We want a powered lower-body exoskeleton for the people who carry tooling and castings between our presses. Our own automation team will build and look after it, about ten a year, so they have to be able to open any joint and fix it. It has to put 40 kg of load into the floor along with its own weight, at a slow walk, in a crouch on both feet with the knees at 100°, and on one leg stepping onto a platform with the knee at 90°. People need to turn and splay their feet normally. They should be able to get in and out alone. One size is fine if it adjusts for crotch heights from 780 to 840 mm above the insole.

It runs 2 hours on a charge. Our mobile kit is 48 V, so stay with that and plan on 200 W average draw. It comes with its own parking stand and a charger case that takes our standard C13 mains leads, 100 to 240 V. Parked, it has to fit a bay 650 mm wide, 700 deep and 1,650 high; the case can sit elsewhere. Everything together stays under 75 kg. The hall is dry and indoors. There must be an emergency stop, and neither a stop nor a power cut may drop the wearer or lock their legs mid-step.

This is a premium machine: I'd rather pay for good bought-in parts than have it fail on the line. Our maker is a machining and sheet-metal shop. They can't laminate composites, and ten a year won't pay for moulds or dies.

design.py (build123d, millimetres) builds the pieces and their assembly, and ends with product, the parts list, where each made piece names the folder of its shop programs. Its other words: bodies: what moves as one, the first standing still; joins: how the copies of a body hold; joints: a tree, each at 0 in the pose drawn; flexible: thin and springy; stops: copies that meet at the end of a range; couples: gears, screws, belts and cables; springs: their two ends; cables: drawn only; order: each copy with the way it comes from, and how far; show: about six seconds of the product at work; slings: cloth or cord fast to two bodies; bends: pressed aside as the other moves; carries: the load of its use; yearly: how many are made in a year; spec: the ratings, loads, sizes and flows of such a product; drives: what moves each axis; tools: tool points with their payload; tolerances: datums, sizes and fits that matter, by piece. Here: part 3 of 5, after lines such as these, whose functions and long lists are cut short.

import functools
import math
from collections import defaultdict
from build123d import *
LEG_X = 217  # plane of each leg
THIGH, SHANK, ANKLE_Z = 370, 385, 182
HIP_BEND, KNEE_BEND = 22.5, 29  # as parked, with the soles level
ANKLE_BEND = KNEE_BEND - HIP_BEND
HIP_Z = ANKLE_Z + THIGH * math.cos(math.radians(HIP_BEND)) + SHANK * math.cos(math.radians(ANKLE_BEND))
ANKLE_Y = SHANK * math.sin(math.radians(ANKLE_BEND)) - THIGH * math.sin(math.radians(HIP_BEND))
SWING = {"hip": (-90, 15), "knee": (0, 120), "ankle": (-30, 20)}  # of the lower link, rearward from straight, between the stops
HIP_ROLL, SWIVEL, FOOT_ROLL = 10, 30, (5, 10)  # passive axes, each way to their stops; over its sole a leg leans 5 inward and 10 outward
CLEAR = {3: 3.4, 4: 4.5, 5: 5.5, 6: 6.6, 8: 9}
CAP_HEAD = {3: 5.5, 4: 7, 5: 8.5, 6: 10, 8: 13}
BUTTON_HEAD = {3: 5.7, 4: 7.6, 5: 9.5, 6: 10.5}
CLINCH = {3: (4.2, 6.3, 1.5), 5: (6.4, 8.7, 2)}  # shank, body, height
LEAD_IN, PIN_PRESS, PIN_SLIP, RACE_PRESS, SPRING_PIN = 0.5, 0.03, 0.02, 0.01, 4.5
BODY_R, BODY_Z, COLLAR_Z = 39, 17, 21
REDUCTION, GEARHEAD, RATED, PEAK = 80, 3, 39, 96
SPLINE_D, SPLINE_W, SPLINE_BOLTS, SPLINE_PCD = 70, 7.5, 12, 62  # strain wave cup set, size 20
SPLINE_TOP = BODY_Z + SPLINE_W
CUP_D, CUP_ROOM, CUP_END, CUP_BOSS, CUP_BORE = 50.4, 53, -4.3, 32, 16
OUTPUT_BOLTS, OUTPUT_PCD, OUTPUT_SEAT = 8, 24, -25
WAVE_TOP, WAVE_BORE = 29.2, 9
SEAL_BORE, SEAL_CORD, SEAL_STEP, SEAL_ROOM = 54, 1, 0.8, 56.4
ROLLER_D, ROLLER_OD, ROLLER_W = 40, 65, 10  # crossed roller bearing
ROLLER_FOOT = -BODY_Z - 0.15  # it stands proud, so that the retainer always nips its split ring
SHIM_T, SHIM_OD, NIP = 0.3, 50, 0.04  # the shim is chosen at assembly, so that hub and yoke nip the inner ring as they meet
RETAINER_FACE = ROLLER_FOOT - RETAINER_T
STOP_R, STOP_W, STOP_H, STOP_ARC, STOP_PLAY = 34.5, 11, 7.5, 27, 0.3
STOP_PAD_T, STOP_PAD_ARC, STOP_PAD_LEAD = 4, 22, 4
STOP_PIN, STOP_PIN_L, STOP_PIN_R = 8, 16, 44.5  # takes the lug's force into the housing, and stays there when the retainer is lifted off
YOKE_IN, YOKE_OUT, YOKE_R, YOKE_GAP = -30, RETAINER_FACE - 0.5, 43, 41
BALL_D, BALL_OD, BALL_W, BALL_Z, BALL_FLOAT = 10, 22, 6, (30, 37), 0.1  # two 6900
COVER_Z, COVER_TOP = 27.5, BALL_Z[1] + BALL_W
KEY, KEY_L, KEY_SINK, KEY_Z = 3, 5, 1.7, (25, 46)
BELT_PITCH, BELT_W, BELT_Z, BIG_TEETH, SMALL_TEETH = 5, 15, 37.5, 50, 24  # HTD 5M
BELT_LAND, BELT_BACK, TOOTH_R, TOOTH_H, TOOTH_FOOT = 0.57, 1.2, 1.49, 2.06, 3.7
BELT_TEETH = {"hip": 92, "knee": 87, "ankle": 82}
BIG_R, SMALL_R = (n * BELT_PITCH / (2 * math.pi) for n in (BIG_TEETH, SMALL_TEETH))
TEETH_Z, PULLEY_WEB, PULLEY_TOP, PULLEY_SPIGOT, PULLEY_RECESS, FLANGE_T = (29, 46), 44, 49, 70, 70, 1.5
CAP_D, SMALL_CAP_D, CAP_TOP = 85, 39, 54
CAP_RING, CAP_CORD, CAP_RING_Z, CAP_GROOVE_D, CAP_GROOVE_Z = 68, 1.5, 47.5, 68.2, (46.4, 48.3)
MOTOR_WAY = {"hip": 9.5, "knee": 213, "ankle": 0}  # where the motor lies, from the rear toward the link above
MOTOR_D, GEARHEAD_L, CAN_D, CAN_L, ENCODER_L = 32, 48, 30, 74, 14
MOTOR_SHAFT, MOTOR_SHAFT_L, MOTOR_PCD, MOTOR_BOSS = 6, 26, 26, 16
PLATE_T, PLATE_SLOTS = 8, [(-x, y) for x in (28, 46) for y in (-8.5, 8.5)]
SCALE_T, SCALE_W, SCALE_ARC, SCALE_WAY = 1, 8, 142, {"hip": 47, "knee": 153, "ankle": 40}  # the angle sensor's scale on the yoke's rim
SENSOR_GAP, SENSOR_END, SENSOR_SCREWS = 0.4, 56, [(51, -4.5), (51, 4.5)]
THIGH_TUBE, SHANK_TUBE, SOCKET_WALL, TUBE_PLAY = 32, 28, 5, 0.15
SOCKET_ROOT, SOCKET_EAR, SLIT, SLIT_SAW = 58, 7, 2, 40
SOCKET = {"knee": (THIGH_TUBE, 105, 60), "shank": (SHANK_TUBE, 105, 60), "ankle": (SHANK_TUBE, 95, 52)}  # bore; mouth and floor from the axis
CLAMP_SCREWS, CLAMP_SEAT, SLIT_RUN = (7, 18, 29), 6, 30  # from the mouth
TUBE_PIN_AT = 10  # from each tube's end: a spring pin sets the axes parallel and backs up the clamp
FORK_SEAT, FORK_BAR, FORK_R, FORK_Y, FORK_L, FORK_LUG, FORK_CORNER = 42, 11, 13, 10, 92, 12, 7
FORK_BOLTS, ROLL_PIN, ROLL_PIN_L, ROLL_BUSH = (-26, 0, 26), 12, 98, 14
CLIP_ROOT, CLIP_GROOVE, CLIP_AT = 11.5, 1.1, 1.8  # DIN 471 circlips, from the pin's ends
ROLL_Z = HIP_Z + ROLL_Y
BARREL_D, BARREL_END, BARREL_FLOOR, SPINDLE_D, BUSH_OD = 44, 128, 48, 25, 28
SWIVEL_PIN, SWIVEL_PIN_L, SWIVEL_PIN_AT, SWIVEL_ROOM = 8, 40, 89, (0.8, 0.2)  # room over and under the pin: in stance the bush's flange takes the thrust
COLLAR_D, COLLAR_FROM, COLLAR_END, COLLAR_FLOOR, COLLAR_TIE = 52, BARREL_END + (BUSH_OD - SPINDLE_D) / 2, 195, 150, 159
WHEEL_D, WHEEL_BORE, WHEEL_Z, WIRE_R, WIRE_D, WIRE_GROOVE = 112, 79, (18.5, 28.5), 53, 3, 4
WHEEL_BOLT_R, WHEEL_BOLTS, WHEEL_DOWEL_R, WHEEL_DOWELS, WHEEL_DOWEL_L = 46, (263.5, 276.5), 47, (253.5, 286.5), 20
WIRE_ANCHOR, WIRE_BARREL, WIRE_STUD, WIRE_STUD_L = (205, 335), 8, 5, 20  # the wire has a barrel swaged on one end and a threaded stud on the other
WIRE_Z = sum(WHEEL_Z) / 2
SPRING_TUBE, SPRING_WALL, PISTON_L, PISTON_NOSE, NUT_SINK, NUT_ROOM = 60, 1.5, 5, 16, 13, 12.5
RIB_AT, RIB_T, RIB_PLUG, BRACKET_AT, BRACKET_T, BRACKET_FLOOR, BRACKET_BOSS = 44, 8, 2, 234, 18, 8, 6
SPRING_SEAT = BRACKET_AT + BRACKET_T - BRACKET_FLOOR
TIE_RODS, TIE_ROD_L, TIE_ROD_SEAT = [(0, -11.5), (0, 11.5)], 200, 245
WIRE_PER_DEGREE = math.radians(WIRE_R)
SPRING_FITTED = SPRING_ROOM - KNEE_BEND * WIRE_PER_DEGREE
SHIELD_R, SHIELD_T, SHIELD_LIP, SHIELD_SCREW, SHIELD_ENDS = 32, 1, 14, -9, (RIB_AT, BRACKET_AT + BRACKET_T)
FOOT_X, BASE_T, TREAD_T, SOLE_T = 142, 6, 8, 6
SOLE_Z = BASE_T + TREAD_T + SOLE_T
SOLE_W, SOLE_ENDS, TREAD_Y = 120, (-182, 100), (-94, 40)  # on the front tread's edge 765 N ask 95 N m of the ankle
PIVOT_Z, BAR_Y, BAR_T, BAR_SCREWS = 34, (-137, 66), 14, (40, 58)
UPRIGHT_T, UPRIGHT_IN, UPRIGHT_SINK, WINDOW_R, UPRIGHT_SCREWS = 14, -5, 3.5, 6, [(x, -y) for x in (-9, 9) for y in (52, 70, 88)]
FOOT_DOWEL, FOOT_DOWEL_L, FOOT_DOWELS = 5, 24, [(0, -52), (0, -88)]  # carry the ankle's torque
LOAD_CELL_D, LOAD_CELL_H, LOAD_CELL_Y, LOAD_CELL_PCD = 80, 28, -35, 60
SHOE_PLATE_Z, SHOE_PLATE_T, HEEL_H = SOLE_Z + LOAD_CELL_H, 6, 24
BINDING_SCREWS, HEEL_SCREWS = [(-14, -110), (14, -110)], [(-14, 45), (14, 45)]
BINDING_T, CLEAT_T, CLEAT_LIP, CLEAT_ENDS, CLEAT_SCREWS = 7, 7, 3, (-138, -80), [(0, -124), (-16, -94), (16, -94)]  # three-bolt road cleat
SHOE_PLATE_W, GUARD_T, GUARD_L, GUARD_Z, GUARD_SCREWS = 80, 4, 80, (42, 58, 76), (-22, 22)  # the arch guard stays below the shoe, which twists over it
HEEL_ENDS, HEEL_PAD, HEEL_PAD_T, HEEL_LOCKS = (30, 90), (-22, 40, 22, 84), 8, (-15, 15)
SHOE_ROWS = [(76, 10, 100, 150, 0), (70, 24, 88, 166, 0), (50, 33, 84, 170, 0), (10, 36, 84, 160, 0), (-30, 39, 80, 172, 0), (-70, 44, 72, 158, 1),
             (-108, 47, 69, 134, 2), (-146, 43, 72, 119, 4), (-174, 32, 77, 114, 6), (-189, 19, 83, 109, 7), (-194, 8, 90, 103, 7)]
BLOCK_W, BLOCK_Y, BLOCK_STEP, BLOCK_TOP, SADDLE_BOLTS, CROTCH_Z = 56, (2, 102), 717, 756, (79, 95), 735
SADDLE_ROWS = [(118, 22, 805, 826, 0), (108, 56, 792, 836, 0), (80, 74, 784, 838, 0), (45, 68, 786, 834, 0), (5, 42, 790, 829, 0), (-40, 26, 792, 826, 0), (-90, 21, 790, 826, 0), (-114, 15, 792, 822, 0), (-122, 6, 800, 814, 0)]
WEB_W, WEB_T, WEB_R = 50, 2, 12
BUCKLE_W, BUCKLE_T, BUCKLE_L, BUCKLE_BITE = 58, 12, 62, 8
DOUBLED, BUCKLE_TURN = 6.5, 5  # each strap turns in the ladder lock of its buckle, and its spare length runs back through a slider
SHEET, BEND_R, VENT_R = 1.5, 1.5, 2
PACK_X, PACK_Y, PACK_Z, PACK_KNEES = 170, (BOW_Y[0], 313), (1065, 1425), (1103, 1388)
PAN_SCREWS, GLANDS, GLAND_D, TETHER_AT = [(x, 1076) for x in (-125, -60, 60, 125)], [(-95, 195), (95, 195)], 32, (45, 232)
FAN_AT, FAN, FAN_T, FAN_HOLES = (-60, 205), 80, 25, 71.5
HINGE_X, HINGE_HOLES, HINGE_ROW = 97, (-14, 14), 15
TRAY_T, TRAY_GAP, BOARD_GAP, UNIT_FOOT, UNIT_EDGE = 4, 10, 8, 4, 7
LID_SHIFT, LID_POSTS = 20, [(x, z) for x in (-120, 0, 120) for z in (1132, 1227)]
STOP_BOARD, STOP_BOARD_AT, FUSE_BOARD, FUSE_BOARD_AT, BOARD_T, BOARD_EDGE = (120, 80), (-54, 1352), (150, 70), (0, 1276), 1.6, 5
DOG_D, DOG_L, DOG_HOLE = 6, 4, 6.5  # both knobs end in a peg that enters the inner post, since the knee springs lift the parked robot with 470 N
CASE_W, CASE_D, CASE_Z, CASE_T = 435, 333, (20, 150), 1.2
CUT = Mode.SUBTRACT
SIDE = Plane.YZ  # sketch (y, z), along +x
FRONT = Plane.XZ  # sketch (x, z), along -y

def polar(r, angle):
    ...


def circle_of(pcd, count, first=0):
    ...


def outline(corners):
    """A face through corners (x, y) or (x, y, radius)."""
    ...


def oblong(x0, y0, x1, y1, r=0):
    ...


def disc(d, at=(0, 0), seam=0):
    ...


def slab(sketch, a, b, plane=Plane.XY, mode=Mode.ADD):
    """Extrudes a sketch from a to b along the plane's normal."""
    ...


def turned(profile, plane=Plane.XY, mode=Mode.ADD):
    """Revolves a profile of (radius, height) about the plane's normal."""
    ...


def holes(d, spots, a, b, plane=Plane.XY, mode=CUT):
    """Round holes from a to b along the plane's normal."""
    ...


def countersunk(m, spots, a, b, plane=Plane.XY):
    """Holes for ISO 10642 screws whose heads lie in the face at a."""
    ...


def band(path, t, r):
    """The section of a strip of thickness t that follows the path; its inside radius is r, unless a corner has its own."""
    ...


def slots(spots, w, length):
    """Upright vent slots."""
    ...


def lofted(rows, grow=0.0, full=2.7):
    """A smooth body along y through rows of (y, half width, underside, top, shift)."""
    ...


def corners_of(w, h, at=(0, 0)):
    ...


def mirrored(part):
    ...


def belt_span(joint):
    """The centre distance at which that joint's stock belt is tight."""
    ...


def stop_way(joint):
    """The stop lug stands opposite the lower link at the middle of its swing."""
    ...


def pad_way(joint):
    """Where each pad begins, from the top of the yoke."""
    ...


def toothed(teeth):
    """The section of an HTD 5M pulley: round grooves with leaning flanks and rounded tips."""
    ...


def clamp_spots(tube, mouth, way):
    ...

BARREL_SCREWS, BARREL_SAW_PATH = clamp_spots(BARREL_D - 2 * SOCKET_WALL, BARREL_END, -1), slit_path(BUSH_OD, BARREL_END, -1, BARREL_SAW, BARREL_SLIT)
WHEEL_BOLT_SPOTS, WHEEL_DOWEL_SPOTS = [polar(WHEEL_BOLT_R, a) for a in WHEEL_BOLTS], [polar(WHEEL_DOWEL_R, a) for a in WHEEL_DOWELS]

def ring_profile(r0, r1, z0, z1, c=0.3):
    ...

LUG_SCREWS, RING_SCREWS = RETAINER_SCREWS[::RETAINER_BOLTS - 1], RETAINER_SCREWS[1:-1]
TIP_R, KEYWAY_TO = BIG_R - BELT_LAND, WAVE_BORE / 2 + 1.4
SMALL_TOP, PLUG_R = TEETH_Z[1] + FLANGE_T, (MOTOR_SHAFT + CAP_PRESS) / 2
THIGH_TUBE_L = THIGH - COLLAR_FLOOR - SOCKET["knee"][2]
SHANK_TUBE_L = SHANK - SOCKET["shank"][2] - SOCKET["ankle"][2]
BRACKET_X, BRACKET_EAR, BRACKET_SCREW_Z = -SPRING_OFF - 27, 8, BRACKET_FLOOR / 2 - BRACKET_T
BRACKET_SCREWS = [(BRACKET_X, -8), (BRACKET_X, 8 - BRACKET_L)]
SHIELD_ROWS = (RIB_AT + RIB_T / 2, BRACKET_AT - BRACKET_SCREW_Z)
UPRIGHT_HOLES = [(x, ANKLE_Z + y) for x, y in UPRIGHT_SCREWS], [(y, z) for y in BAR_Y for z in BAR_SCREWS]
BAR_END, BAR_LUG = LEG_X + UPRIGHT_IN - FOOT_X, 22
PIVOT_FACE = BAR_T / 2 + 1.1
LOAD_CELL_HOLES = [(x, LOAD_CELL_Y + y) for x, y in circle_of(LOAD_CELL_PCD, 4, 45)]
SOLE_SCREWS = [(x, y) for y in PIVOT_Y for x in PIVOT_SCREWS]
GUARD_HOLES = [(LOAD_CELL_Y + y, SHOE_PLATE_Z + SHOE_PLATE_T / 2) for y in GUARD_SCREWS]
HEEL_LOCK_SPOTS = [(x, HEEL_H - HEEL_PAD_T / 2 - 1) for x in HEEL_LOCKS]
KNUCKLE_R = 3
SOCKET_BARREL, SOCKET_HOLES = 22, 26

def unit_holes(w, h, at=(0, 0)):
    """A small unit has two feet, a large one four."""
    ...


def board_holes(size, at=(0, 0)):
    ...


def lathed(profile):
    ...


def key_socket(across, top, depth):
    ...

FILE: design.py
def make_screw(standard, m, length):
    """The origin is under the head, or on the top of a countersunk or set screw; the shank points down."""
    r, tip = m / 2, [(0, -length), (m / 2 - 0.35, -length), (m / 2, 0.35 - length)]
    head, top = {"ISO4762": lambda: ([(r, 0), (CAP_HEAD[m] / 2, 0), (CAP_HEAD[m] / 2, 0.9 * m), (0.45 * CAP_HEAD[m], m)], m),
                 "ISO7380": lambda: ([(r, 0), (BUTTON_HEAD[m] / 2, 0), (BUTTON_HEAD[m] / 2, 0.08 * m), (0.42 * BUTTON_HEAD[m], 0.3 * m), (0.26 * BUTTON_HEAD[m], 0.55 * m)], 0.55 * m),
                 "ISO10642": lambda: ([(r, -0.62 * m), (1.12 * m, 0)], 0), "ISO4026": lambda: ([(r, 0)], 0)}[standard]()
    with BuildPart() as part:
        turned(tip + head + [(0, top)])
        key_socket({"ISO4762": 0.8, "ISO4026": 0.5}.get(standard, 0.62) * m, top, 0.4 * m)
    return part.part


def make_shoulder_screw(d, length, m, thread, head, height):
    with BuildPart() as part:
        turned([(0, -thread), (m / 2, -thread), (m / 2, 0), (d / 2 - 0.02, 0), (d / 2 - 0.02, length), (head / 2, length), (head / 2, length + height), (0, length + height)])
        key_socket(d / 2, length + height, 0.6 * height)
    return part.part


def make_nut(m, across, height):
    with BuildPart() as part:
        with BuildSketch():
            RegularPolygon(across / 2, 6, major_radius=False)
            Circle(m / 2, mode=CUT)
        extrude(amount=height)
    return part.part


def make_clinch_nut(m):
    shank, body, height = CLINCH[m]
    return lathed([(m / 2, -0.9), (shank / 2, -0.9), (shank / 2, 0), (body / 2, 0), (body / 2, height), (m / 2, height)])


def make_standoff(length, stud):
    with BuildPart() as part:
        with BuildSketch():
            RegularPolygon(2.75, 6, major_radius=False)
        extrude(amount=length)
        if stud:
            holes(3, [(0, 0)], -stud, 0, mode=Mode.ADD)
        holes(3, [(0, 0)], 1.5 if stud else 0, length)
    return part.part


def make_dowel(d, length):
    return lathed([(0, 0), (d / 2 - 0.6, 0), (d / 2, 0.6), (d / 2, length - 0.6), (d / 2 - 0.6, length), (0, length)])

def make_flanged_bush(bore, d, length, rim, edge=0):
    """Wrapped bushes are sold oversize for an H7 seat, and are drawn as pressed in"""
    wall = (d - bore) / 2
    return lathed([(bore / 2, wall - length), (d / 2, wall - length), (d / 2, 0), (rim / 2, 0), (rim / 2, wall), (bore / 2, wall, edge)])


def make_key():
    with BuildPart() as part:
        slab(oblong(-KEY / 2, -KEY_L / 2, KEY / 2, KEY_L / 2, 1.4), WAVE_BORE / 2 - KEY_SINK, WAVE_BORE / 2 - KEY_SINK + KEY, SIDE)
    return part.part


def make_o_ring(bore, cord):
    with BuildPart() as part:
        Torus((bore + cord) / 2, cord / 2)
    return part.part


SWAGE_D, SWAGE_L = 6.3, 25


def make_wire_stud():
    """The thread's tip is the origin"""
    r, end = WIRE_STUD / 2, -WIRE_STUD_L - SWAGE_L
    return lathed([(0, end), (SWAGE_D / 2 - 1, end), (SWAGE_D / 2, end + 3), (SWAGE_D / 2, -WIRE_STUD_L), (r, -WIRE_STUD_L), (r, -0.4), (r - 0.4, 0), (0, 0)])


def make_circular_spline():
    with BuildPart() as part:
        turned(ring_profile(CUP_D / 2 + 0.25, SPLINE_D / 2, BODY_Z, SPLINE_TOP))  # the fine teeth are drawn as smooth faces
        holes(3.5, circle_of(SPLINE_PCD, SPLINE_BOLTS), BODY_Z, SPLINE_TOP)
    return part.part


def make_flexspline():
    r, boss = CUP_D / 2, CUP_BOSS / 2
    with BuildPart() as part:
        turned([(CUP_BORE / 2, CUP_END), (boss, CUP_END), (boss, CUP_END + 0.3), (r - 2.4, CUP_END + 0.3), (r - 0.3, CUP_END + 2.4), (r - 0.3, BODY_Z - 0.6), (r, BODY_Z), (r, SPLINE_TOP),
                (r - 0.9, SPLINE_TOP), (r - 0.9, CUP_END + 2.7), (r - 2.7, CUP_END + 0.9), (boss, CUP_END + 0.9), (boss, 0), (CUP_BORE / 2, 0)])
        holes(CLEAR[5], circle_of(OUTPUT_PCD, OUTPUT_BOLTS), CUP_END, 0)
    return part.part


def make_wave_generator():
    top = SPLINE_TOP - 0.3
    with BuildPart() as part:
        turned([(WAVE_BORE / 2, BODY_Z), (24.1, BODY_Z), (24.1, top), (22.2, top), (22.2, top - 2), (19.4, top - 2), (19.4, top), (10.45, top), (10.45, WAVE_TOP), (WAVE_BORE / 2, WAVE_TOP)])
        slab(oblong(0, -KEY / 2, KEYWAY_TO, KEY / 2), BODY_Z, WAVE_TOP, mode=CUT)
    return part.part


def make_roller_outer_ring():
    p, h, c = 26.25, 2.7, ROLLER_W / 2
    return lathed([(p, 0), (ROLLER_OD / 2 - 0.5, 0), (ROLLER_OD / 2, 0.5), (ROLLER_OD / 2, ROLLER_W - 0.5), (ROLLER_OD / 2 - 0.5, ROLLER_W), (p, ROLLER_W), (p, c + h), (p + h, c), (p, c - h)])


def make_roller_inner_ring():
    p, h, c = 25.75, 2.7, ROLLER_W / 2  # the row of rollers is drawn as a ridge
    return lathed([(ROLLER_D / 2, 0.5), (ROLLER_D / 2 + 0.5, 0), (p, 0), (p, c - h), (p + 0.25, c - h), (p + 0.25 + h, c), (p + 0.25, c + h), (p, c + h), (p, ROLLER_W), (ROLLER_D / 2 + 0.5, ROLLER_W), (ROLLER_D / 2, ROLLER_W - 0.5)])


def make_belt(joint):
    """The joint pulley turns about the origin, the motor pulley on +x."""
    span = belt_span(joint)
    lean = math.asin((BIG_R - SMALL_R) / span)
    wrap, run, length = BIG_R * (math.pi / 2 + lean), span * math.cos(lean), BELT_TEETH[joint] * BELT_PITCH

    def spot(s, h):  # s along the pitch line from the back of the joint pulley, h outside it
        s = (s + length / 2) % length - length / 2
        u = abs(s)
        if u < wrap:
            x, y = -(BIG_R + h) * math.cos(u / BIG_R), (BIG_R + h) * math.sin(u / BIG_R)
        elif u < wrap + run:
            x, y = (BIG_R + h) * math.sin(lean) + (u - wrap) * math.cos(lean), (BIG_R + h) * math.cos(lean) - (u - wrap) * math.sin(lean)
        else:
            a = (length / 2 - u) / SMALL_R
            x, y = span + (SMALL_R + h) * math.cos(a), (SMALL_R + h) * math.sin(a)
        return x, math.copysign(y, s)

    form = [(-TOOTH_FOOT / 2, 0), (-TOOTH_R, TOOTH_H - TOOTH_R), (0, TOOTH_H), (TOOTH_R, TOOTH_H - TOOTH_R), (TOOTH_FOOT / 2, 0), (BELT_PITCH - TOOTH_FOOT / 2, 0)]
    edges = []
    for k in range(BELT_TEETH[joint]):
        p = [spot(k * BELT_PITCH + u, -BELT_LAND - depth) for u, depth in form]
        edges += [Edge.make_line(*p[0:2]), Edge.make_three_point_arc(*p[1:4]), Edge.make_line(*p[3:5]), Edge.make_line(*p[4:6])]
    with BuildPart() as part:
        slab(wrapped([(0, 0, BIG_R), (span, 0, SMALL_R)], BELT_BACK) - Face(Wire(edges)), -BELT_W / 2, BELT_W / 2)
    return part.part


def wrapped(circles, grow):
    """The face inside a band drawn taut round circles (x, y, radius), taken anticlockwise."""
    ways = [math.degrees(math.atan2(b[1] - a[1], b[0] - a[0]) - math.acos((a[2] - b[2]) / math.dist(a[:2], b[:2]))) for a, b in zip(circles, circles[1:] + circles[:1])]
    on = lambda c, way: Vector(c[:2]) + Vector(polar(c[2] + grow, way))
    edges = []
    for k, c in enumerate(circles):
        edges += [Edge.make_three_point_arc(on(c, ways[k - 1]), on(c, ways[k - 1] + (ways[k] - ways[k - 1]) % 360 / 2), on(c, ways[k])), Edge.make_line(on(c, ways[k]), on(circles[(k + 1) % len(circles)], ways[k]))]
    return Sketch() + Face(Wire(edges))


def make_cable_tie(circles):
    with BuildPart() as part:
        slab(wrapped(circles, 1.2) - wrapped(circles, 0), -2.2, 2.2)
        slab(oblong(-circles[0][2] - 6, -3, -circles[0][2] - 0.6, 3, 1), -3.2, 3.2)
    return part.part


SET_SCREW_Z, SHAFT_FLAT = 34, 2.5


def make_motor_pulley():
    with BuildPart() as part:
        slab(toothed(SMALL_TEETH), *TEETH_Z)
        for z in (TEETH_Z[0] - FLANGE_T, TEETH_Z[1]):
            holes(SMALL_CAP_D, [(0, 0)], z, z + FLANGE_T, mode=Mode.ADD)
        holes(MOTOR_SHAFT, [(0, 0)], 0, SMALL_TOP)
        holes(3, [(0, SET_SCREW_Z)], 0, SMALL_R, SIDE)
    return part.part


def make_gearhead():
    """The motor's front face is z = 0."""
    with BuildPart() as part:
        turned([(0, -GEARHEAD_L), (MOTOR_D / 2, -GEARHEAD_L), (MOTOR_D / 2, 0), (MOTOR_BOSS / 2, 0), (MOTOR_BOSS / 2, 2), (3.05, 2), (3.05, -12.2), (0, -12.2)])
        holes(3, circle_of(MOTOR_PCD, 4, 45), -6.5, 0)
    return part.part


CAN_END = -GEARHEAD_L - CAN_L


def make_motor_can():
    return lathed([(0, CAN_END), (CAN_D / 2, CAN_END), (CAN_D / 2, -GEARHEAD_L - 11), (MOTOR_D / 2, -GEARHEAD_L - 10), (MOTOR_D / 2, -GEARHEAD_L), (0, -GEARHEAD_L)])


def make_motor_encoder():
    return lathed([(0, CAN_END - ENCODER_L), (CAN_D / 2, CAN_END - ENCODER_L, 2), (CAN_D / 2, CAN_END), (0, CAN_END)])


PLUG_X, PLUG_Z = MOTOR_D / 2 + 6, (-42, -10)


def make_motor_plug():
    with BuildPart() as part:
        slab(oblong(MOTOR_D / 2 - 1, -7, PLUG_X + 6, 7, 1) - disc(MOTOR_D), *PLUG_Z)
        slab(oblong(PLUG_X + 6, -2, PLUG_X + 7.5, 2), PLUG_Z[0] + 8, PLUG_Z[1] - 8)  # key and latch
    return part.part


def make_motor_shaft():
    with BuildPart() as part:
        holes(MOTOR_SHAFT, [(0, 0)], -12, MOTOR_SHAFT_L, mode=Mode.ADD)
        slab(oblong(SHAFT_FLAT, -3, 4, 3), 11, MOTOR_SHAFT_L, mode=CUT)
    return part.part


def make_angle_sensor():
    """The read head, on the motor arm; its countersunk screws set its place."""
    with BuildPart() as part:
        slab(oblong(YOKE_R - 2, -9, SENSOR_END, 9, 2) - disc(2 * (YOKE_R + SCALE_T + SENSOR_GAP), seam=180), YOKE_IN, -BODY_Z)
        countersunk(3, SENSOR_SCREWS, YOKE_IN, -BODY_Z)
    return part.part


def make_sensor_scale():
    middle = (YOKE_IN + YOKE_OUT) / 2
    section = oblong(YOKE_R, middle - SCALE_W / 2, YOKE_R + SCALE_T, middle + SCALE_W / 2).face()
    with BuildPart() as part:
        revolve(section.moved(Rot(0, 0, -SCALE_ARC / 2) * Plane.XZ.location), Axis.Z, SCALE_ARC)
    return part.part


def make_hip_pivot():
    r = (ROLL_PIN - 0.03) / 2
    end = [(0, 0), (r - 0.6, 0), (r, 0.6), (r, CLIP_AT), (CLIP_ROOT / 2, CLIP_AT), (CLIP_ROOT / 2, CLIP_AT + CLIP_GROOVE), (r, CLIP_AT + CLIP_GROOVE)]
    return lathed(end + [(x, ROLL_PIN_L - z) for x, z in end[::-1]])


def make_spring_pin(length):
    """Sold oversize for a drilled hole, and drawn as driven in, without its slit"""
    return lathed(ring_profile(SPRING_PIN / 2 - 1, SPRING_PIN / 2, -length / 2, length / 2))


def make_force_sensor():
    r = LOAD_CELL_D / 2
    with BuildPart() as part:
        turned([(0, 0), (r, 0), (r, 19), (r - 1.5, 19), (r - 1.5, 20), (r - 0.5, 20), (r - 0.5, LOAD_CELL_H), (0, LOAD_CELL_H)])
        for a, b in ((0, 8), (LOAD_CELL_H - 8, LOAD_CELL_H)):
            holes(5, circle_of(LOAD_CELL_PCD, 4, 45), a, b)
    return part.part


SHOE_Z = SHOE_PLATE_Z + SHOE_PLATE_T
CLEAT_Z = SHOE_Z + BINDING_T
CLEAT_TOP = CLEAT_Z + CLEAT_T


@functools.cache
def make_left_shoe():
    strap = [(-32, 39.5, 79.5, 173, 0), (-52, 42, 75, 168.5, 0.5), (-72, 44.5, 71.5, 157, 1)]
    with BuildPart() as part:
        add(lofted(SHOE_ROWS))
        add(lofted(strap, 3.5).intersect(Solid.make_box(200, 200, 100, Plane((-100, -150, 105)))))  # instep strap
        for y, z in ((-84, 149.5), (-96, 141.5), (-108, 134), (-120, 128.5)):  # laces
            slab(band([(-19, z - 6), (-11, z + 0.6), (9, z + 0.6), (17, z - 6)], 4, 6), -y - 2.5, 2.5 - y, FRONT)
        for x in (-9, 9):  # their bow
            with Locations(Pos(x, -37, 180) * Rot(90, 0, 0)):
                Torus(7, 1.5)
        slab(oblong(-23, -132, 23, -86, 8), CLEAT_TOP, 79)  # the cleat's seat
        slab(oblong(-20, 41, 20, 62, 8), SHOE_Z + HEEL_H, 94)  # heel
        add(lofted([(y, half - 5, low + 12, top - 5, shift) for y, half, low, top, shift in [(64, 26, 87, 166, 0)] + SHOE_ROWS[2:9]]), mode=CUT)
        slab(oblong(-25, -24, 25, 62, 23), 130, 190, mode=CUT)
        holes(5, CLEAT_SCREWS, CLEAT_TOP, CLEAT_TOP + 10)
    return part.part


def make_right_shoe():
    return mirrored(make_left_shoe())


def make_cleat():
    """Drawn clicked in: its nose goes under the binding's hook, and the heel treads it past the sprung jaw. The heel is twisted inward, away from the ankle drive, to free it."""
    nose, tail = CLEAT_ENDS
    half = [(11, nose, 4), (33, tail - 18, 6), (33, tail - 7, 3), (22, tail, 3)]
    shape = outline(half + [(-x, y, r) for x, y, r in half[::-1]])
    with BuildPart() as part:
        slab(shape, CLEAT_Z, CLEAT_Z + CLEAT_LIP)
        slab(shape & oblong(-40, nose + 5, 40, tail - 5), CLEAT_Z + CLEAT_LIP, CLEAT_TOP)
        countersunk(5, CLEAT_SCREWS, CLEAT_Z, CLEAT_TOP)
    return part.part


def cleat_catch(y, out, half):
    """A hook over one end of the cleat, with a slope that leads it in."""
    lip, top = CLEAT_Z + CLEAT_LIP, CLEAT_TOP - 1
    slab(outline([(y, CLEAT_Z), (y + 8 * out, CLEAT_Z), (y + 8 * out, top, 2), (y - out, top), (y - 4 * out, lip + 1), (y - 4 * out, lip), (y, lip)]), -half, half, SIDE)


def make_binding():
    nose, tail = CLEAT_ENDS
    half = [(17, nose - 8, 3), (31, tail - 20, 10), (31, tail + 8, 3)]
    with BuildPart() as part:
        slab(outline(half + [(-x, y, r) for x, y, r in half[::-1]]), SHOE_Z, CLEAT_Z)
        cleat_catch(nose, -1, 13)
        holes(12, CLEAT_SCREWS, SHOE_Z, CLEAT_Z)
        holes(5, BINDING_SCREWS, SHOE_Z, CLEAT_Z)
    return part.part


def make_binding_jaw():
    with BuildPart() as part:
        cleat_catch(CLEAT_ENDS[1], 1, 22)
    return part.part


def make_saddle():
    with BuildPart() as part:
        add(lofted(SADDLE_ROWS, full=2.4))
        slab(oblong(-22, 14, 22, BLOCK_Y[1], 8), BLOCK_TOP, 772)  # rail clamp
        for x in (-17, 17):
            slab(band([(-62, 806), (-30, 774), (92, 774), (104, 808)], 7, 8), x - 3.5, x + 3.5, SIDE)
        holes(6, [(0, y) for y in SADDLE_BOLTS], BLOCK_TOP, BLOCK_TOP + 13)
    return part.part


BUCKLE_PARTING = 40


def make_buckle_socket():
    """The webbing comes in on z = 0 and goes up round the bar; the plug comes from +y."""
    bar, half = DOUBLED - WEB_T, WEB_W / 2 + 0.5
    with BuildPart() as part:
        slab(oblong(-BUCKLE_W / 2, 0, BUCKLE_W / 2, BUCKLE_PARTING, 3), -BUCKLE_T / 2, BUCKLE_T / 2)
        slab(oblong(-half, 0, half, BUCKLE_BITE + bar / 2 + WEB_T + 0.5), -BUCKLE_T / 2, BUCKLE_T / 2, mode=CUT)
        slab(oblong(0, WEB_T / 2, BUCKLE_BITE, WEB_T / 2 + bar) + disc(bar, (BUCKLE_BITE, DOUBLED / 2), 180), -half, half, SIDE)
        slab(oblong(-24, 15, 24, BUCKLE_PARTING), -3.5, 3.5, mode=CUT)
        holes(18, [(-BUCKLE_W / 2 - 2, 24), (BUCKLE_W / 2 + 2, 24)], -BUCKLE_T, BUCKLE_T)
    return part.part


def make_buckle_plug():
    with BuildPart() as part:
        slab(oblong(-BUCKLE_W / 2, BUCKLE_PARTING, BUCKLE_W / 2, BUCKLE_L, 3), -5, 5)
        for x in (-21, 0, 21):
            slab(oblong(x - 3, 16, x + 3, BUCKLE_PARTING), -3.5, 3.5)
        slab(oblong(-WEB_W / 2, 46, WEB_W / 2, BUCKLE_L), -WEB_T / 2, WEB_T / 2, mode=CUT)
        slab(oblong(-WEB_W / 2, 46, WEB_W / 2, BUCKLE_L - BUCKLE_BITE - BUCKLE_TURN + 2.6), -5, 5, mode=CUT)
    return part.part


def make_strap_slider():
    with BuildPart() as part:
        slab(oblong(-29, -4, 29, DOUBLED + 4, 2), -8, 8, FRONT)
        for layer in (0, DOUBLED):
            slab(oblong(-WEB_W / 2, layer - WEB_T / 2, WEB_W / 2, layer + WEB_T / 2), -8, 8, FRONT, CUT)
    return part.part


def make_hinge_leaf(knuckles):
    """The pin is the x axis; the leaf lies along +y, on z = -KNUCKLE_R."""
    with BuildPart() as part:
        slab(oblong(-22, KNUCKLE_R + 0.3, 22, HINGE_ROW + 7, 2), -KNUCKLE_R, 1.5 - KNUCKLE_R)
        for a, b in knuckles:
            holes(2 * KNUCKLE_R - 0.2, [(0, 0)], a, b, SIDE, Mode.ADD)
            slab(oblong(a, 0, b, KNUCKLE_R + 1), -KNUCKLE_R, 1.5 - KNUCKLE_R)
        holes(3, [(0, 0)], -22, 22, SIDE, Mode.ADD if len(knuckles) == 1 else CUT)
        holes(CLEAR[3], [(x, HINGE_ROW) for x in HINGE_HOLES], -KNUCKLE_R, 0)
    return part.part


def make_unit(name, w, h, depth):
    """A closed electrical unit that stands on z = 0"""
    with BuildPart() as part:
        slab(oblong(-w / 2, -h / 2, w / 2, h / 2, 8 if name == "Battery" else 2), 0, depth)
        if name == "Computer":  # ports toward the robot's left, and a finned lid
            for y, z, a, b in ((-54, 30, 14, 16), (-54, 52, 8, 14), (38, 52, 28, 10)):
                slab(oblong(y - a / 2, z - b / 2, y + a / 2, z + b / 2), -w / 2, 8 - w / 2, SIDE, CUT)
        if name in ("Computer", "Servo drive", "Logic converter", "Braking resistor", "Stop resistor", "Mains supply"):
            count = int(w / 14)
            slab(slots([(14 * (k - (count - 1) / 2), 0) for k in range(count)], 7, h - 16), depth - 4, depth, mode=CUT)
        if name in ("Battery", "Contactor"):
            holes(8, [(-11, h / 2 - 12), (11, h / 2 - 12)], depth, depth + 8, mode=Mode.ADD)  # terminals
        if name == "Mains supply":
            holes(4, corners_of(w - 24, h - 24), 0, 7)
        else:  # notches over the feet, so that each unit is unscrewed from the open side
            holes(CLEAR[4], unit_holes(w, h), 0, UNIT_FOOT)
            for x, y in unit_holes(w, h):
                out = [math.copysign(4 * bool(v), v) for v in (x, y)]
                slab(oblong(x - 5 + min(out[0], 0), y - 5 + min(out[1], 0), x + 5 + max(out[0], 0), y + 5 + max(out[1], 0)), UNIT_FOOT, depth, mode=CUT)
    return part.part


def make_fan():
    with BuildPart() as part:
        slab(oblong(-FAN / 2, -FAN / 2, FAN / 2, FAN / 2, 4) - disc(FAN - 4), -FAN_T, 0)
        holes(32, [(0, 0)], -FAN_T + 2, 0, mode=Mode.ADD)
        slab(oblong(-FAN / 2 + 1, -2, FAN / 2 - 1, 2) + oblong(-2, -FAN / 2 + 1, 2, FAN / 2 - 1), -3, 0)
        for k in range(7):
            with Locations(Rot(0, 0, 360 * k / 7) * Pos(25, 0, -13) * Rot(35, 0, 0)):
                Box(21, 18, 1.2)
        holes(CLEAR[4], corners_of(FAN_HOLES, FAN_HOLES), -FAN_T, 0)
    return part.part


def make_stop_body():
    """Panel devices: the panel's face is z = 0."""
    return lathed([(0, -13), (11, -13), (11, 0), (14.75, 0), (14.75, 8, 1), (0, 8)])


def make_stop_head():
    return lathed([(0, 8), (9, 8), (9, 12), (16, 12, 1), (16, 27, 7), (0, 27)])


def make_stop_contacts():
    with BuildPart() as part:
        slab(oblong(-14.75, -14.75, 14.75, 14.75, 2), -19, -13)
        for y in (-5, 5):
            slab(oblong(-19, y - 4.85, 19, y + 4.85), -47, -19)
    return part.part


def make_start_button():
    with BuildPart() as part:
        turned([(0, -26), (6, -26), (6, -14), (8, -14), (8, 0), (0, 0)])
        slab(oblong(-9, -9, 9, 9, 1.5), 0, 6)
        slab(oblong(-7, -7, 7, 7, 1.5), 6, 9)
    return part.part


def make_main_switch():
    return lathed([(0, -38), (7.5, -38), (7.5, -14), (8, -14), (8, 0), (10, 0), (10, 3), (6, 3), (6, 10, 1), (0, 10)])


def make_lamp():
    return lathed([(0, -26), (6, -26), (6, -14), (8, -14), (8, 0), (10, 0), (10, 3), (8, 3), (8, 10, 6), (0, 10)])


def make_round_socket(live):
    """The supply's socket has shrouded sleeves, the robot's has pins."""
    with BuildPart() as part:
        slab(oblong(-17, -17, 17, 17, 3), 0, 2.5)
        turned([(0, -16), (SOCKET_BARREL / 2, -16), (SOCKET_BARREL / 2, 2), (13, 2), (13, 22), (10, 22), (10, 10), (0, 10)])
        if live:
            holes(18, [(0, 0)], 10, 20, mode=Mode.ADD)
        holes(2.5, circle_of(10, 3, 90), 10, 20, mode=CUT if live else Mode.ADD)
        holes(CLEAR[3], corners_of(SOCKET_HOLES, SOCKET_HOLES), 0, 2.5)
    return part.part


def make_tether_cap():
    """Screwed over the pins while the robot runs on its battery."""
    return lathed([(13, 12), (14.5, 12), (14.5, 24), (12.5, 26), (10, 54, 1), (0, 54), (0, 22), (13, 22)])


def make_mains_inlet():
    with BuildPart() as part:
        slab(oblong(-17, -25, 17, 25, 5), 0, 2.5)
        slab(oblong(-9.8, -13.8, 9.8, 13.8, 2), -45, 5)
        slab(outline([(-8, -12), (3, -12), (8, -7), (8, 7), (3, 12), (-8, 12)]), -12, 5, mode=CUT)
        for x, y in ((-2, -7), (2, 0), (-2, 7)):
            slab(oblong(x - 2, y - 1, x + 2, y + 1), -12, 1)
        holes(CLEAR[3], [(0, -20), (0, 20)], 0, 2.5)
    return part.part


def make_breaker():
    with BuildPart() as part:
        slab(oblong(-19, -32, 19, 32, 1), -48, -CASE_T)
        slab(oblong(-15.5, -15.5, 15.5, 15.5, 2), -CASE_T, 1)
        slab(oblong(-15, -14, 15, -5, 2), 1, 14)
        holes(3, corners_of(22, 50), -8, 0)
    return part.part


def make_cable_gland():
    """Its split insert grips one leg's four cables"""
    r = GLAND_D / 2
    return lathed([(12, -10), (r, -10), (r, 0), (r + 3, 0), (r + 3, 5), (r, 5), (r, 9), (r + 2, 9), (r + 2, 24, 4), (12, 24)])


def make_case_foot():
    return lathed([(2.75, 0), (14, 0), (12, -CASE_Z[0], 2), (6, -CASE_Z[0]), (6, -6), (2.75, -6)])


DOG = [(0, -DOG_L), (DOG_D / 2 - LEAD_IN, -DOG_L), (DOG_D / 2, LEAD_IN - DOG_L), (DOG_D / 2, 0)]


def make_wing_knob():
    """The shoulder behind its peg is the origin."""
    with BuildPart() as part:
        turned([*DOG, (4, 0), (4, 16), (8, 16), (8, 28), (0, 28)])
        slab(outline([(-8, 22), (8, 22), (20, 32, 5), (20, 50, 6), (-20, 50, 6), (-20, 32, 5)]), -6, 6, SIDE)
    return part.part


DOCK_SCREW_L = 32


def make_dock_knob():
    """The shoulder behind its peg is the origin. Four turns by hand free the robot from its post."""
    z = DOCK_SCREW_L
    with BuildPart() as part:
        turned([*DOG, (4, 0), (4, z), (7, z), (7, z + 6), (14, z + 6), (14, z + 17, 2), (0, z + 17)])
        holes(8, circle_of(32, 6, 30), z + 6, z + 17)
    return part.part


def make_height_pin():
    return lathed([(0, -56), (3.3, -56), (4, -55), (4, 0), (6, 0), (7, 26, 3), (0, 26)])


# ======================================================================== where each copy goes, and in what order
PLACES, BODIES, JOINS, SCREWS = defaultdict(list), defaultdict(list), [], {}
JOINTS, COUPLES, DRIVES, STOPS, SPRINGS, SLINGS, BENDS, CABLES, ORDER = [], [], [], [], [], [], [], [], []
UP, DOWN, REAR, AHEAD, LEFT, RIGHT = (0, 0, 1), (0, 0, -1), (0, 1, 0), (0, -1, 0), (1, 0, 0), (-1, 0, 0)
FLIP = Rot(180, 0, 0)
SIDES = {1: "left", -1: "right"}
BODIES["frame"] = []


def point(frame, p=(0, 0, 0)):
    return [round(v, 4) for v in (frame * Pos(*p)).position]


def way(frame, v=UP):
    return [round(c, 6) for c in ((frame * Pos(*v)).position - frame.position).normalized()]


def on(spots, z, plane=Plane.XY, flip=False):
    """Places on a plane at height z, facing along its normal or against it."""
    return [plane.location * Pos(x, y, z) * (FLIP if flip else Rot(0, 0, 0)) for x, y in spots]


class Bench:
    """A sub-assembly: it lists its copies, their bodies and the steps in which they go together."""

    def __init__(self, name, body="frame", frame=Location()):
        self.name, self.body, self.frame, self.steps = name, body, frame, []

    def copy(self, piece, at=Location(), body=None):
        PLACES[piece].append(self.frame * at)
        BODIES[body or self.body].append(f"{piece}-{len(PLACES[piece])}")
        return BODIES[body or self.body][-1]

    def step(self, names, source=None, travel=60, **more):
        self.steps.append({"put": names, **({"from": way(self.frame, source), "travel": travel} if source else {}), **more})

    def put(self, piece, at=Location(), source=None, travel=60, body=None, join=None, **more):
        name = self.copy(piece, at, body)
        self.step([name], source, travel, **more)
        if join:
            JOINS.append([name, *join])
        return name

    def each(self, piece, places, travel, body=None, join=None):
        """Copies that all come in along their own z."""
        names = [self.copy(piece, at, body) for at in places]
        self.step(names, way(places[0]), travel)
        JOINS.extend([name, *join] for name in names if join)
        return names

    def screws(self, standard, m, length, places, body=None, black=False):
        """Screws are locked if they are short, or lie in a leg."""
        piece = {"ISO4762": "Cap screw", "ISO7380": "Button screw", "ISO10642": "Countersunk screw", "ISO4026": "Set screw"}[standard] + f" M{m}x{length}" + " black" * black
        piece += " with thread lock" * (length <= 3.5 * m or (body or self.body) != "frame")
        SCREWS[piece] = (standard, m, length)
        return self.each(piece, places, length + 3, body)

    def nuts(self, m, places, sheet):
        return self.each(f"Clinch nut M{m}", places, 6, join=(sheet, "press"))

    def take(self, other, source=None, travel=60):
        ORDER.append({"group": other.name, "steps": other.steps})
        self.step(["@" + other.name], source, travel)


def joint(name, on_body, moves, frame, axis=UP, **more):
    JOINTS.append({"name": name, "type": "hinge", "on": on_body, "moves": moves, "at": point(frame), "axis": way(frame, axis), **more})


def raised(side):
    """The ankle and the passive axes move once the foot is off the ground. The passive ones swing freely with the wearer's leg."""
    return {f"{side} hip": -30, f"{side} knee": 45}


@functools.cache
def leg(s):
    """Frames of a leg: each drive's housing, and the yoke that it turns."""
    frames, at = {}, Plane((s * LEG_X, 0, HIP_Z), x_dir=(0, s, 0), z_dir=(s, 0, 0)).location
    for name, bend, length in (("hip", -HIP_BEND, THIGH), ("knee", KNEE_BEND, SHANK), ("ankle", -ANKLE_BEND, 0)):
        frames[name] = (at, at * Rot(0, 0, s * bend), bend)
        at = frames[name][1] * Pos(0, -length, 0)
    return frames


def handed(s, angle):
    return Rot(0, 0, angle if s > 0 else 180 - angle)


PLUG_WAY = {"hip": -70, "knee": 70, "ankle": 60}  # the motor's plug, from the arm's direction


def motor_frame(s, name):
    return handed(s, MOTOR_WAY[name]) * Pos(belt_span(name), 0, BODY_Z)


def drive(s, name, fixed, moving):
    """One joint drive, built on the bench with its housing and its yoke."""
    side, (frame, _, bend) = SIDES[s], leg(s)[name]
    title, fast, rotor = f"{side} {name}", f"{side} {name} input", f"{side} {name} motor"
    b, out, arm, stop = Bench(title + " drive", fixed, frame), Rot(0, 0, s * bend), handed(s, MOTOR_WAY[name]), handed(s, stop_way(name))
    case = b.put(f"{side.title()} {name} housing")
    b.step([b.copy("Output bearing outer ring", Pos(0, 0, ROLLER_FOOT)), b.copy("Output bearing inner ring", Pos(0, 0, ROLLER_FOOT), moving)], DOWN, 20)
    retainer = b.put("Bearing retainer", stop * Pos(0, 0, RETAINER_FACE), DOWN, 20)
    b.screws("ISO10642", 3, 10, [stop * p for p in on(RING_SCREWS, RETAINER_FACE, flip=True)])
    b.screws("ISO10642", 3, 20, [stop * p for p in on(LUG_SCREWS, RETAINER_FACE - STOP_H, flip=True)])
    b.put("Stop pin", stop * Pos(STOP_PIN_R, 0, RETAINER_FACE), DOWN, 30, join=(case, "press"))
    b.put("Output hub", out, UP, 50, moving)
    cup = b.put("Flexspline", out, UP, 40, moving)
    b.put("Nut ring", out, UP, 40, moving)
    y = Bench(title + " yoke", moving, frame * out)
    yoke = y.put("Ankle yoke" if name == "ankle" else f"{side.title()} {name} yoke")
    for end, face in ((1, Location()), (-1, FLIP)):
        BENDS.append([y.put("Stop pad", Rot(0, 0, 90 + end * pad_way(name)) * Pos(0, 0, YOKE_OUT - STOP_PAD_T / 2) * face, UP, 10, join=(yoke, "glue")), retainer])
    y.put("Sensor scale", handed(s, SCALE_WAY[name]), way(handed(s, SCALE_WAY[name]), LEFT), 10, join=(yoke, "glue"))
    y.put("Bearing shim", Pos(0, 0, ROLLER_FOOT - SHIM_T), UP, 10)
    b.take(y, DOWN, 70)
    # Class 12.9 at 9 N m, with the faces of flexspline, hub and yoke degreased: 8 x 11 kN hold 164 N m by friction. Their thread lock also seals the grease in.
    b.screws("ISO4762", 5, 30, [out * p for p in on(circle_of(OUTPUT_PCD, OUTPUT_BOLTS), OUTPUT_SEAT, flip=True)], moving)
    b.put("Reducer seal", Pos(0, 0, BODY_Z - SEAL_STEP / 2), UP, 20)
    b.put("Circular spline", Location(), UP, 20)
    b.put("Reducer seal", Pos(0, 0, SPLINE_TOP + SEAL_STEP / 2), UP, 20)

    c = Bench(title + " input", fixed, frame)
    shaft = c.put("Input shaft", arm, body=fast)
    races = [[c.copy("Input bearing outer ring", Pos(0, 0, z)), c.copy("Input bearing inner ring", Pos(0, 0, z), fast)] for z in BALL_Z]
    c.step(races[0], UP, 25)
    c.put("Bearing spacer", Pos(0, 0, BALL_Z[0] + BALL_W), UP, 20, fast)
    cover = c.put("Input cover", Location(), UP, 35)
    c.step(races[1], UP, 20)  # pressed on both rings at once, with the shaft standing on its end
    JOINS.extend([[races[1][0], cover, "press"], *([inner, shaft, "press"] for _, inner in races)])  # the shaft's few microns of k5 are not drawn
    c.put("Key", arm * Pos(0, 0, KEY_Z[0]), way(arm, LEFT), 3, fast)
    wave = c.put("Wave generator", arm, DOWN, 20, fast)
    c.put("End washer", Pos(0, 0, BODY_Z - 1), DOWN, 10, fast)
    c.screws("ISO7380", 3, 8, [Pos(0, 0, BODY_Z - 1) * FLIP], fast)
    b.take(c, UP, 30)
    b.screws("ISO4762", 3, 20, on(circle_of(SPLINE_PCD, SPLINE_BOLTS), COVER_Z))
    if name == "knee":
        b.each("Wheel dowel", [out * p for p in on(WHEEL_DOWEL_SPOTS, WHEEL_Z[1] - WHEEL_DOWEL_L)], 25, moving, (yoke, "press"))
        b.put("Knee wheel", out, UP, 40, moving)
        b.screws("ISO10642", 4, 20, [out * p for p in on(WHEEL_BOLT_SPOTS, WHEEL_Z[1])], moving)
    b.put("Key", arm * Pos(0, 0, KEY_Z[1]), way(arm, LEFT), 10, fast)
    big = b.put("Joint pulley", arm, UP, 30, fast)
    b.put("End washer", Pos(0, 0, PULLEY_TOP), UP, 10, fast)
    b.screws("ISO7380", 3, 8, [Pos(0, 0, PULLEY_TOP + 1)], fast)

    m, spin = Bench(title + " motor", fixed, frame * motor_frame(s, name)), Rot(0, 0, 180 / SMALL_TEETH * (BELT_TEETH[name] % 2))
    head, axle, can = m.copy("Motor gearhead"), m.copy("Motor shaft", spin, rotor), m.copy("Motor")
    m.step([head, axle, can, m.copy("Motor encoder"), m.copy("Motor plug", Rot(0, 0, s * PLUG_WAY[name]))])
    m.put("Motor plate", Location(), UP, 40)
    m.screws("ISO4762", 3, 10, on(circle_of(MOTOR_PCD, 4, 45), PLATE_T - 3.5))
    capped = Bench(title + " pulley", rotor, m.frame * Pos(0, 0, -BODY_Z))  # the cap is pressed in while the pulley lies on an anvil, so that the motor's bearings take none of the force
    small = capped.put("Motor pulley", spin)
    capped.put("Pulley cap", Location(), UP, 15, join=(small, "press"))
    m.take(capped, UP, 30)
    m.screws("ISO4026", 3, 8, [spin * p for p in on([(0, SET_SCREW_Z - BODY_Z)], SHAFT_FLAT + 8, SIDE)], rotor)
    m.put("Motor tie", Rot(0, 0, s * PLUG_WAY[name]) * Pos(0, 0, -76), join=(can, "tie"), in_place="tied")
    b.take(m, way(arm * Pos(0, 0, 0), (0, 0, 1)), 150)
    b.screws("ISO7380", 4, 16, [motor_frame(s, name) * p for p in on(PLATE_SLOTS, PLATE_T)])
    belt = b.put(f"{name.title()} belt", arm * Pos(0, 0, BELT_Z), in_place="wound")
    cord = b.put("Cap ring", Pos(0, 0, CAP_RING_Z), UP, 10, fast)
    b.put("Joint cap", Location(), UP, 15, fast, (cord, "snap"))
    b.put("Angle sensor", arm, DOWN, 20)
    b.screws("ISO10642", 3, 20, [arm * p for p in on(SENSOR_SCREWS, YOKE_IN, flip=True)])

    low, high = (a - bend for a in SWING[name])
    joint(title, fixed, moving, frame, (0, 0, s), range=[low, high], **({"after": raised(side)} if name == "ankle" else {}))
    STOPS.extend({"joint": title, "at": a, "between": [retainer, yoke]} for a in (low, high))
    joint(fast, fixed, fast, frame, (0, 0, s))
    joint(rotor, fixed, rotor, m.frame, (0, 0, s))
    COUPLES.extend([{"follows": fast, "drive": title, "ratio": -REDUCTION, "between": [wave, cup], "unit": True}, {"follows": rotor, "drive": fast, "between": [small, big], "belt": belt}])
    # 0.13 N m through 3 x 50/24 x 80 at 60% gives 39 N m; the peak is the reducer's; 16,000 rpm gives 190 degrees a second. There is no holding brake: after a stop's ramp the windings lie on resistors.
    DRIVES.append({"joint": title, "by": [head, axle], "rated": RATED, "peak": PEAK, "speed": 190, "brake": False})
    return b, case, yoke

def foot(s):
    """The sole with its sensor and shoe, hung in the frame under the ankle."""
    side = SIDES[s]
    f = Bench(f"{side} foot", f"{side} sole", Pos(s * FOOT_X, ANKLE_Y, 0))
    f.put("Force sensor", Pos(0, LOAD_CELL_Y, SOLE_Z))
    f.put("Shoe plate", Pos(0, 0, SHOE_PLATE_Z), UP, 20)
    f.screws("ISO10642", 5, 12, on(LOAD_CELL_HOLES, SHOE_Z))
    f.put("Arch guard", SIDE.location * Pos(0, 0, -s * (SHOE_PLATE_W + GUARD_T) / 2 - GUARD_T / 2), (-s, 0, 0), 20)
    f.screws("ISO7380", 3, 10, on(GUARD_HOLES, -s * (SHOE_PLATE_W / 2 + GUARD_T), SIDE, s > 0))
    heel = f.put("Heel block", Pos(0, 0, SHOE_Z), UP, 20)
    f.screws("ISO10642", 5, 16, on(HEEL_SCREWS, SHOE_PLATE_Z, flip=True))
    f.put("Heel pad", Pos(0, 0, SHOE_Z + HEEL_H - HEEL_PAD_T), UP, 20, join=(heel, "glue"))
    f.screws("ISO4026", 4, 6, [Pos(0, 0, SHOE_Z) * p for p in on(HEEL_LOCK_SPOTS, -HEEL_ENDS[1], FRONT, True)])
    worn = Bench(f"{side} shoe", f.body, f.frame)
    worn.put(f"{side.title()} shoe")
    worn.step([worn.copy(piece) for piece in ("Cleat", "Binding", "Binding jaw")], DOWN, 20)
    worn.screws("ISO10642", 5, 16, on(CLEAT_SCREWS, CLEAT_Z, flip=True))
    f.take(worn, UP, 40)
    f.screws("ISO10642", 5, 12, on(BINDING_SCREWS, SHOE_PLATE_Z, flip=True))
    bars, pivots = [], []
    for y, end in zip(BAR_Y, (-1, 1)):
        p = Bench(f"{side} {'toe' if end < 0 else 'heel'} pivot", f.body, f.frame)
        face = Plane((0, y + end * PIVOT_FACE, PIVOT_Z), x_dir=(-end, 0, 0), z_dir=(0, end, 0)).location
        block = p.put("Pivot block", face)
        p.put("Foot bush", face * FLIP, (0, -end, 0), 15, join=(block, "press"))
        bars.append(p.put("Cross bar", Plane((0, y, PIVOT_Z), x_dir=(s, 0, 0), z_dir=(0, -s, 0)).location, (0, -end, 0), 15, f"{side} foot"))
        p.put("Foot pivot", face * Pos(0, 0, BAR_T / 2 - PIVOT_FACE), (0, end, 0), 30, f"{side} foot")
        pivots.append(p)
    sole = f.put("Sole plate", Pos(0, 0, SOLE_Z), DOWN, 20)
    f.screws("ISO10642", 5, 12, on(LOAD_CELL_HOLES, SOLE_Z - SOLE_T, flip=True))
    for p in pivots:
        f.take(p, (s, 0, 0), 120)
    f.screws("ISO10642", 5, 16, on(SOLE_SCREWS, SOLE_Z - SOLE_T, flip=True))
    for y in TREAD_Y:
        f.put("Tread", Pos(0, y, BASE_T), DOWN, 20, join=(sole, "glue"))
    upright = f.put("Foot upright", SIDE.location * Pos(0, 0, s * (BAR_END + UPRIGHT_T / 2) - UPRIGHT_T / 2), (s, 0, 0), 20, f"{side} foot")
    f.screws("ISO7380", 6, 25, on(UPRIGHT_HOLES[1], s * (BAR_END + UPRIGHT_T), SIDE, s < 0), f"{side} foot")
    ends = sorted((s * FOOT_ROLL[0], -s * FOOT_ROLL[1]))
    joint(f"{side} foot roll", f"{side} foot", f"{side} sole", f.frame * Pos(0, 0, PIVOT_Z), REAR, range=ends, after=raised(side))
    STOPS.extend({"joint": f"{side} foot roll", "at": a, "between": [bars[0], sole]} for a in ends)
    return f, upright


STUD_TIP = WIRE_STUD_L - PISTON_NOSE  # the nut is backed off to hook the barrel in, and then drawn up until the stud's shoulder seats


def spring_frame(s):
    """z runs up the knee spring's axis, x away from the thigh."""
    return leg(s)["hip"][1] * Plane((-s * WIRE_R, 0, WIRE_Z), x_dir=(-s * WIRE_R, 0, WIRE_Z), z_dir=REAR).location


def roll_frame(s):
    """x runs along the hip's roll pin, y inboard."""
    return Location((s * LEG_X, FORK_Y, ROLL_Z), (0, 0, 90 * s))


def tie_round(tube, bundle):
    r = tube / 2 + SOCKET_WALL
    return [(0, 0, r), (0, -r - bundle + 1, bundle), (r + SOCKET_EAR - 3, -6, 3.2), (r + SOCKET_EAR - 3, 6, 3.2)]


def whole_leg(s):
    side, frames = SIDES[s], leg(s)
    hip_body, top, thigh, shank, piston_body = (f"{side} {n}" for n in ("hip", "thigh top", "thigh", "shank", "spring"))
    hip, _, hip_yoke = drive(s, "hip", hip_body, top)
    knee, knee_case, knee_yoke = drive(s, "knee", thigh, shank)
    ankle, ankle_case, ankle_yoke = drive(s, "ankle", shank, f"{side} foot")
    up_thigh, up_shank = frames["hip"][1], frames["knee"][1]
    along = lambda frame, y: frame * Pos(0, y, 0) * Rot(-90, 0, 0) * Rot(0, 0, 90)  # z up the link, x along the joints' axes
    rearward = Rot(0, 0, 0) if s > 0 else Rot(0, 180, 0)

    def pinned(bench, piece, frame, y, host, body):
        bench.put(piece, frame * Pos(0, y + math.copysign(TUBE_PIN_AT, y), 0), way(frame, DOWN), 50, body, (host, "press"))

    g = Bench(f"{side} knee spring", thigh, spring_frame(s))
    bracket = g.put("Spring bracket", Pos(0, 0, -BRACKET_AT))
    g.put("Spring tube", Pos(0, 0, -SPRING_SEAT), UP, 20)
    coils = [g.put(piece, Pos(0, 0, -SPRING_SEAT), UP, 200) for piece in ("Knee spring", "Inner knee spring")]
    w = Bench(f"{side} piston", piston_body, g.frame * Pos(0, 0, SPRING_FITTED - SPRING_SEAT))
    w.put("Spring piston")
    w.put("Wire stud", Pos(0, 0, STUD_TIP), DOWN, 30)
    w.put("Wire washer", Pos(0, 0, PISTON_L - NUT_SINK), UP, 20)
    w.put("Wire nut", Pos(0, 0, PISTON_L - NUT_SINK + 1), UP, 20)
    g.take(w, UP, 100)
    g.put("Cover rib", Pos(0, 0, -RIB_AT - RIB_T), UP, 20)  # held down in a press, against the springs' 350 N, while the long screws go in
    g.each("Tie screw", on(TIE_RODS, -TIE_ROD_SEAT, flip=True), TIE_ROD_L + 3)
    g.put("Thigh cover", Location(), LEFT, 50)
    for edge in (1, -1):
        g.screws("ISO7380", 3, 6, on([(SHIELD_SCREW, -z) for z in SHIELD_ROWS], edge * (SHIELD_R + SHIELD_T), FRONT, edge < 0))

    t = Bench(f"{side} thigh", thigh)
    t.take(knee)
    pipe = t.put("Thigh tube", along(up_thigh, -COLLAR_FLOOR - THIGH_TUBE_L), way(up_thigh, REAR), 60, join=(knee_case, "clamp"))
    pinned(t, "Thigh pin", frames["knee"][0], SOCKET["knee"][2], knee_case, thigh)
    t.screws("ISO4762", 5, 20, [frames["knee"][0] * p for p in on([(s * x, y) for x, y in clamp_spots(*SOCKET["knee"][:2], 1)], CLAMP_SEAT)])
    t.take(g, way(up_thigh, REAR), 125)
    JOINS.append([bracket, pipe, "clamp"])
    t.screws("ISO4762", 5, 16, [g.frame * Pos(0, 0, -BRACKET_AT) * p for p in on(BRACKET_SCREWS, BRACKET_EAR, FRONT)])
    t.put("Wire barrel", up_shank * handed(s, WIRE_ANCHOR[0]) * Pos(WIRE_R, 0, WHEEL_Z[0]), way(up_shank), 12, shank)
    spindle = t.put("Thigh spindle", up_thigh * rearward, way(up_thigh, REAR), 60, join=(pipe, "clamp"))
    pinned(t, "Collar pin", up_thigh, -COLLAR_FLOOR, spindle, thigh)
    t.screws("ISO4762", 5, 16, [up_thigh * rearward * p for p in on(clamp_spots(THIGH_TUBE, COLLAR_END, -1), CLAMP_SEAT)])

    h = Bench(f"{side} leg", top)
    h.take(hip)
    hinge = roll_frame(s)
    fork = h.put("Hip fork", hinge, UP, 30, hip_body)
    h.screws("ISO4762", 6, 14, [hinge * p for p in on([(x, 0) for x in FORK_BOLTS], -FORK_R - 6.5)], hip_body)
    down = way(up_thigh, AHEAD)
    h.put("Swivel bush", along(up_thigh, -BARREL_FLOOR - 20), down, 100, join=(hip_yoke, "press"))
    h.put("Swivel thrust bush", along(up_thigh, -BARREL_END) * FLIP, down, 30, join=(hip_yoke, "clamp"))
    h.take(t, down, 100)
    h.screws("ISO4762", 5, 16, [up_thigh * p for p in on([(s * x, y) for x, y in BARREL_SCREWS], CLAMP_SEAT)])
    pin = h.put("Swivel pin", up_thigh * Pos(0, -SWIVEL_PIN_AT, -SWIVEL_PIN_L / 2), way(up_thigh, DOWN), 50, thigh, (spindle, "press"))
    down = way(up_shank, AHEAD)
    pipe = h.put("Shank tube", along(up_shank, -SOCKET["shank"][2] - SHANK_TUBE_L), down, 60, shank, (knee_yoke, "clamp"))
    pinned(h, "Shank pin", up_shank, -SOCKET["shank"][2], knee_yoke, shank)
    h.screws("ISO4762", 5, 20, [up_shank * p for p in on([(s * x, y) for x, y in clamp_spots(*SOCKET["shank"][:2], -1)], CLAMP_SEAT)], shank)
    h.take(ankle, down, 60)
    JOINS.append([pipe, ankle_case, "clamp"])
    pinned(h, "Shank pin", frames["ankle"][0], SOCKET["ankle"][2], ankle_case, shank)
    h.screws("ISO4762", 5, 20, [frames["ankle"][0] * p for p in on([(s * x, y) for x, y in clamp_spots(*SOCKET["ankle"][:2], 1)], CLAMP_SEAT)], shank)
    platform, upright = foot(s)
    h.take(platform, AHEAD, 300)
    h.screws("ISO7380", 5, 20, [frames["ankle"][1] * p for p in on(UPRIGHT_SCREWS, UPRIGHT_IN + UPRIGHT_T - UPRIGHT_SINK)], f"{side} foot")
    for dowel in h.each("Foot dowel", [frames["ankle"][1] * p for p in on(FOOT_DOWELS, UPRIGHT_IN + UPRIGHT_T - FOOT_DOWEL_L)], 30, f"{side} foot", (ankle_yoke, "press")):
        JOINS.append([dowel, upright, "press"])
    for piece, frame, y, body, host in (("Collar tie", up_thigh, -COLLAR_TIE, thigh, spindle), ("Thigh tie", frames["knee"][0], 88.5, thigh, knee_case),
                                        ("Shank tie", up_shank, -88.5, shank, knee_yoke), ("Shank tie", frames["ankle"][0], 78.5, shank, ankle_case)):
        turn = ABOUT if host == spindle else Location()  # the collar's tie has its head away from the spring tube
        h.put(piece, frame * Plane((0, y, 0), x_dir=(s, 0, 0), z_dir=(0, -s, 0)).location * turn, body=body, join=(host, "tie"), in_place="tied")

    joint(f"{side} swivel", top, thigh, up_thigh * Pos(0, -SWIVEL_PIN_AT, 0), REAR, range=[-SWIVEL, SWIVEL], after=raised(side))
    STOPS.extend({"joint": f"{side} swivel", "at": a, "between": [pin, hip_yoke]} for a in (-SWIVEL, SWIVEL))
    joint(piston_body, thigh, piston_body, g.frame * Pos(0, 0, SPRING_FITTED - SPRING_SEAT), DOWN, type="slide", range=[(a - KNEE_BEND) * WIRE_PER_DEGREE for a in SWING["knee"]])
    COUPLES.append({"follows": piston_body, "drive": f"{side} knee", "ratio": WIRE_PER_DEGREE, "cable": True})
    SPRINGS.extend({"copy": coil, "from": [thigh, point(g.frame, (0, 0, -SPRING_SEAT))], "to": [piston_body, point(w.frame)]} for coil in coils)
    return h, fork


FRONT_TRAY = Plane((0, PACK_Y[0] + SHEET + TRAY_GAP + TRAY_T, 0), x_dir=LEFT, z_dir=AHEAD)  # the tray's rear face; the units stand behind it
LID_TRAY = Plane((LID_SHIFT, PACK_Y[1] - SHEET - TRAY_GAP, 0), x_dir=LEFT, z_dir=AHEAD)
ABOUT = Rot(0, 180, 0)


def loaded_tray(name, body, plane, units, posts, board, size, at, behind):
    """A tray with its units and board on one face, and its standoffs on the other."""
    b, turn = Bench(name.lower(), body, plane.location), ABOUT if behind else Rot(0, 0, 0)
    face, back, out = (0, TRAY_T, -1) if behind else (TRAY_T, 0, 1)
    b.put(name)
    for unit, (w, h, _, spots) in units.items():
        b.each(unit, [Pos(x, y, face) * turn for x, y in spots], 20)
    b.screws("ISO7380", 4, 8, on([p for w, h, _, spots in units.values() for spot in spots for p in unit_holes(w, h, spot)], face + out * UNIT_FOOT, flip=behind))
    b.each("Board standoff", on(board_holes(size, at), face, flip=behind), 10)
    b.each(board, [Pos(*at, face + out * BOARD_GAP) * turn], 20)
    b.screws("ISO7380", 3, 6, on(board_holes(size, at), face + out * (BOARD_GAP + BOARD_T), flip=behind))
    b.each("Tray standoff", on(posts, back, flip=not behind), 10)
    return b
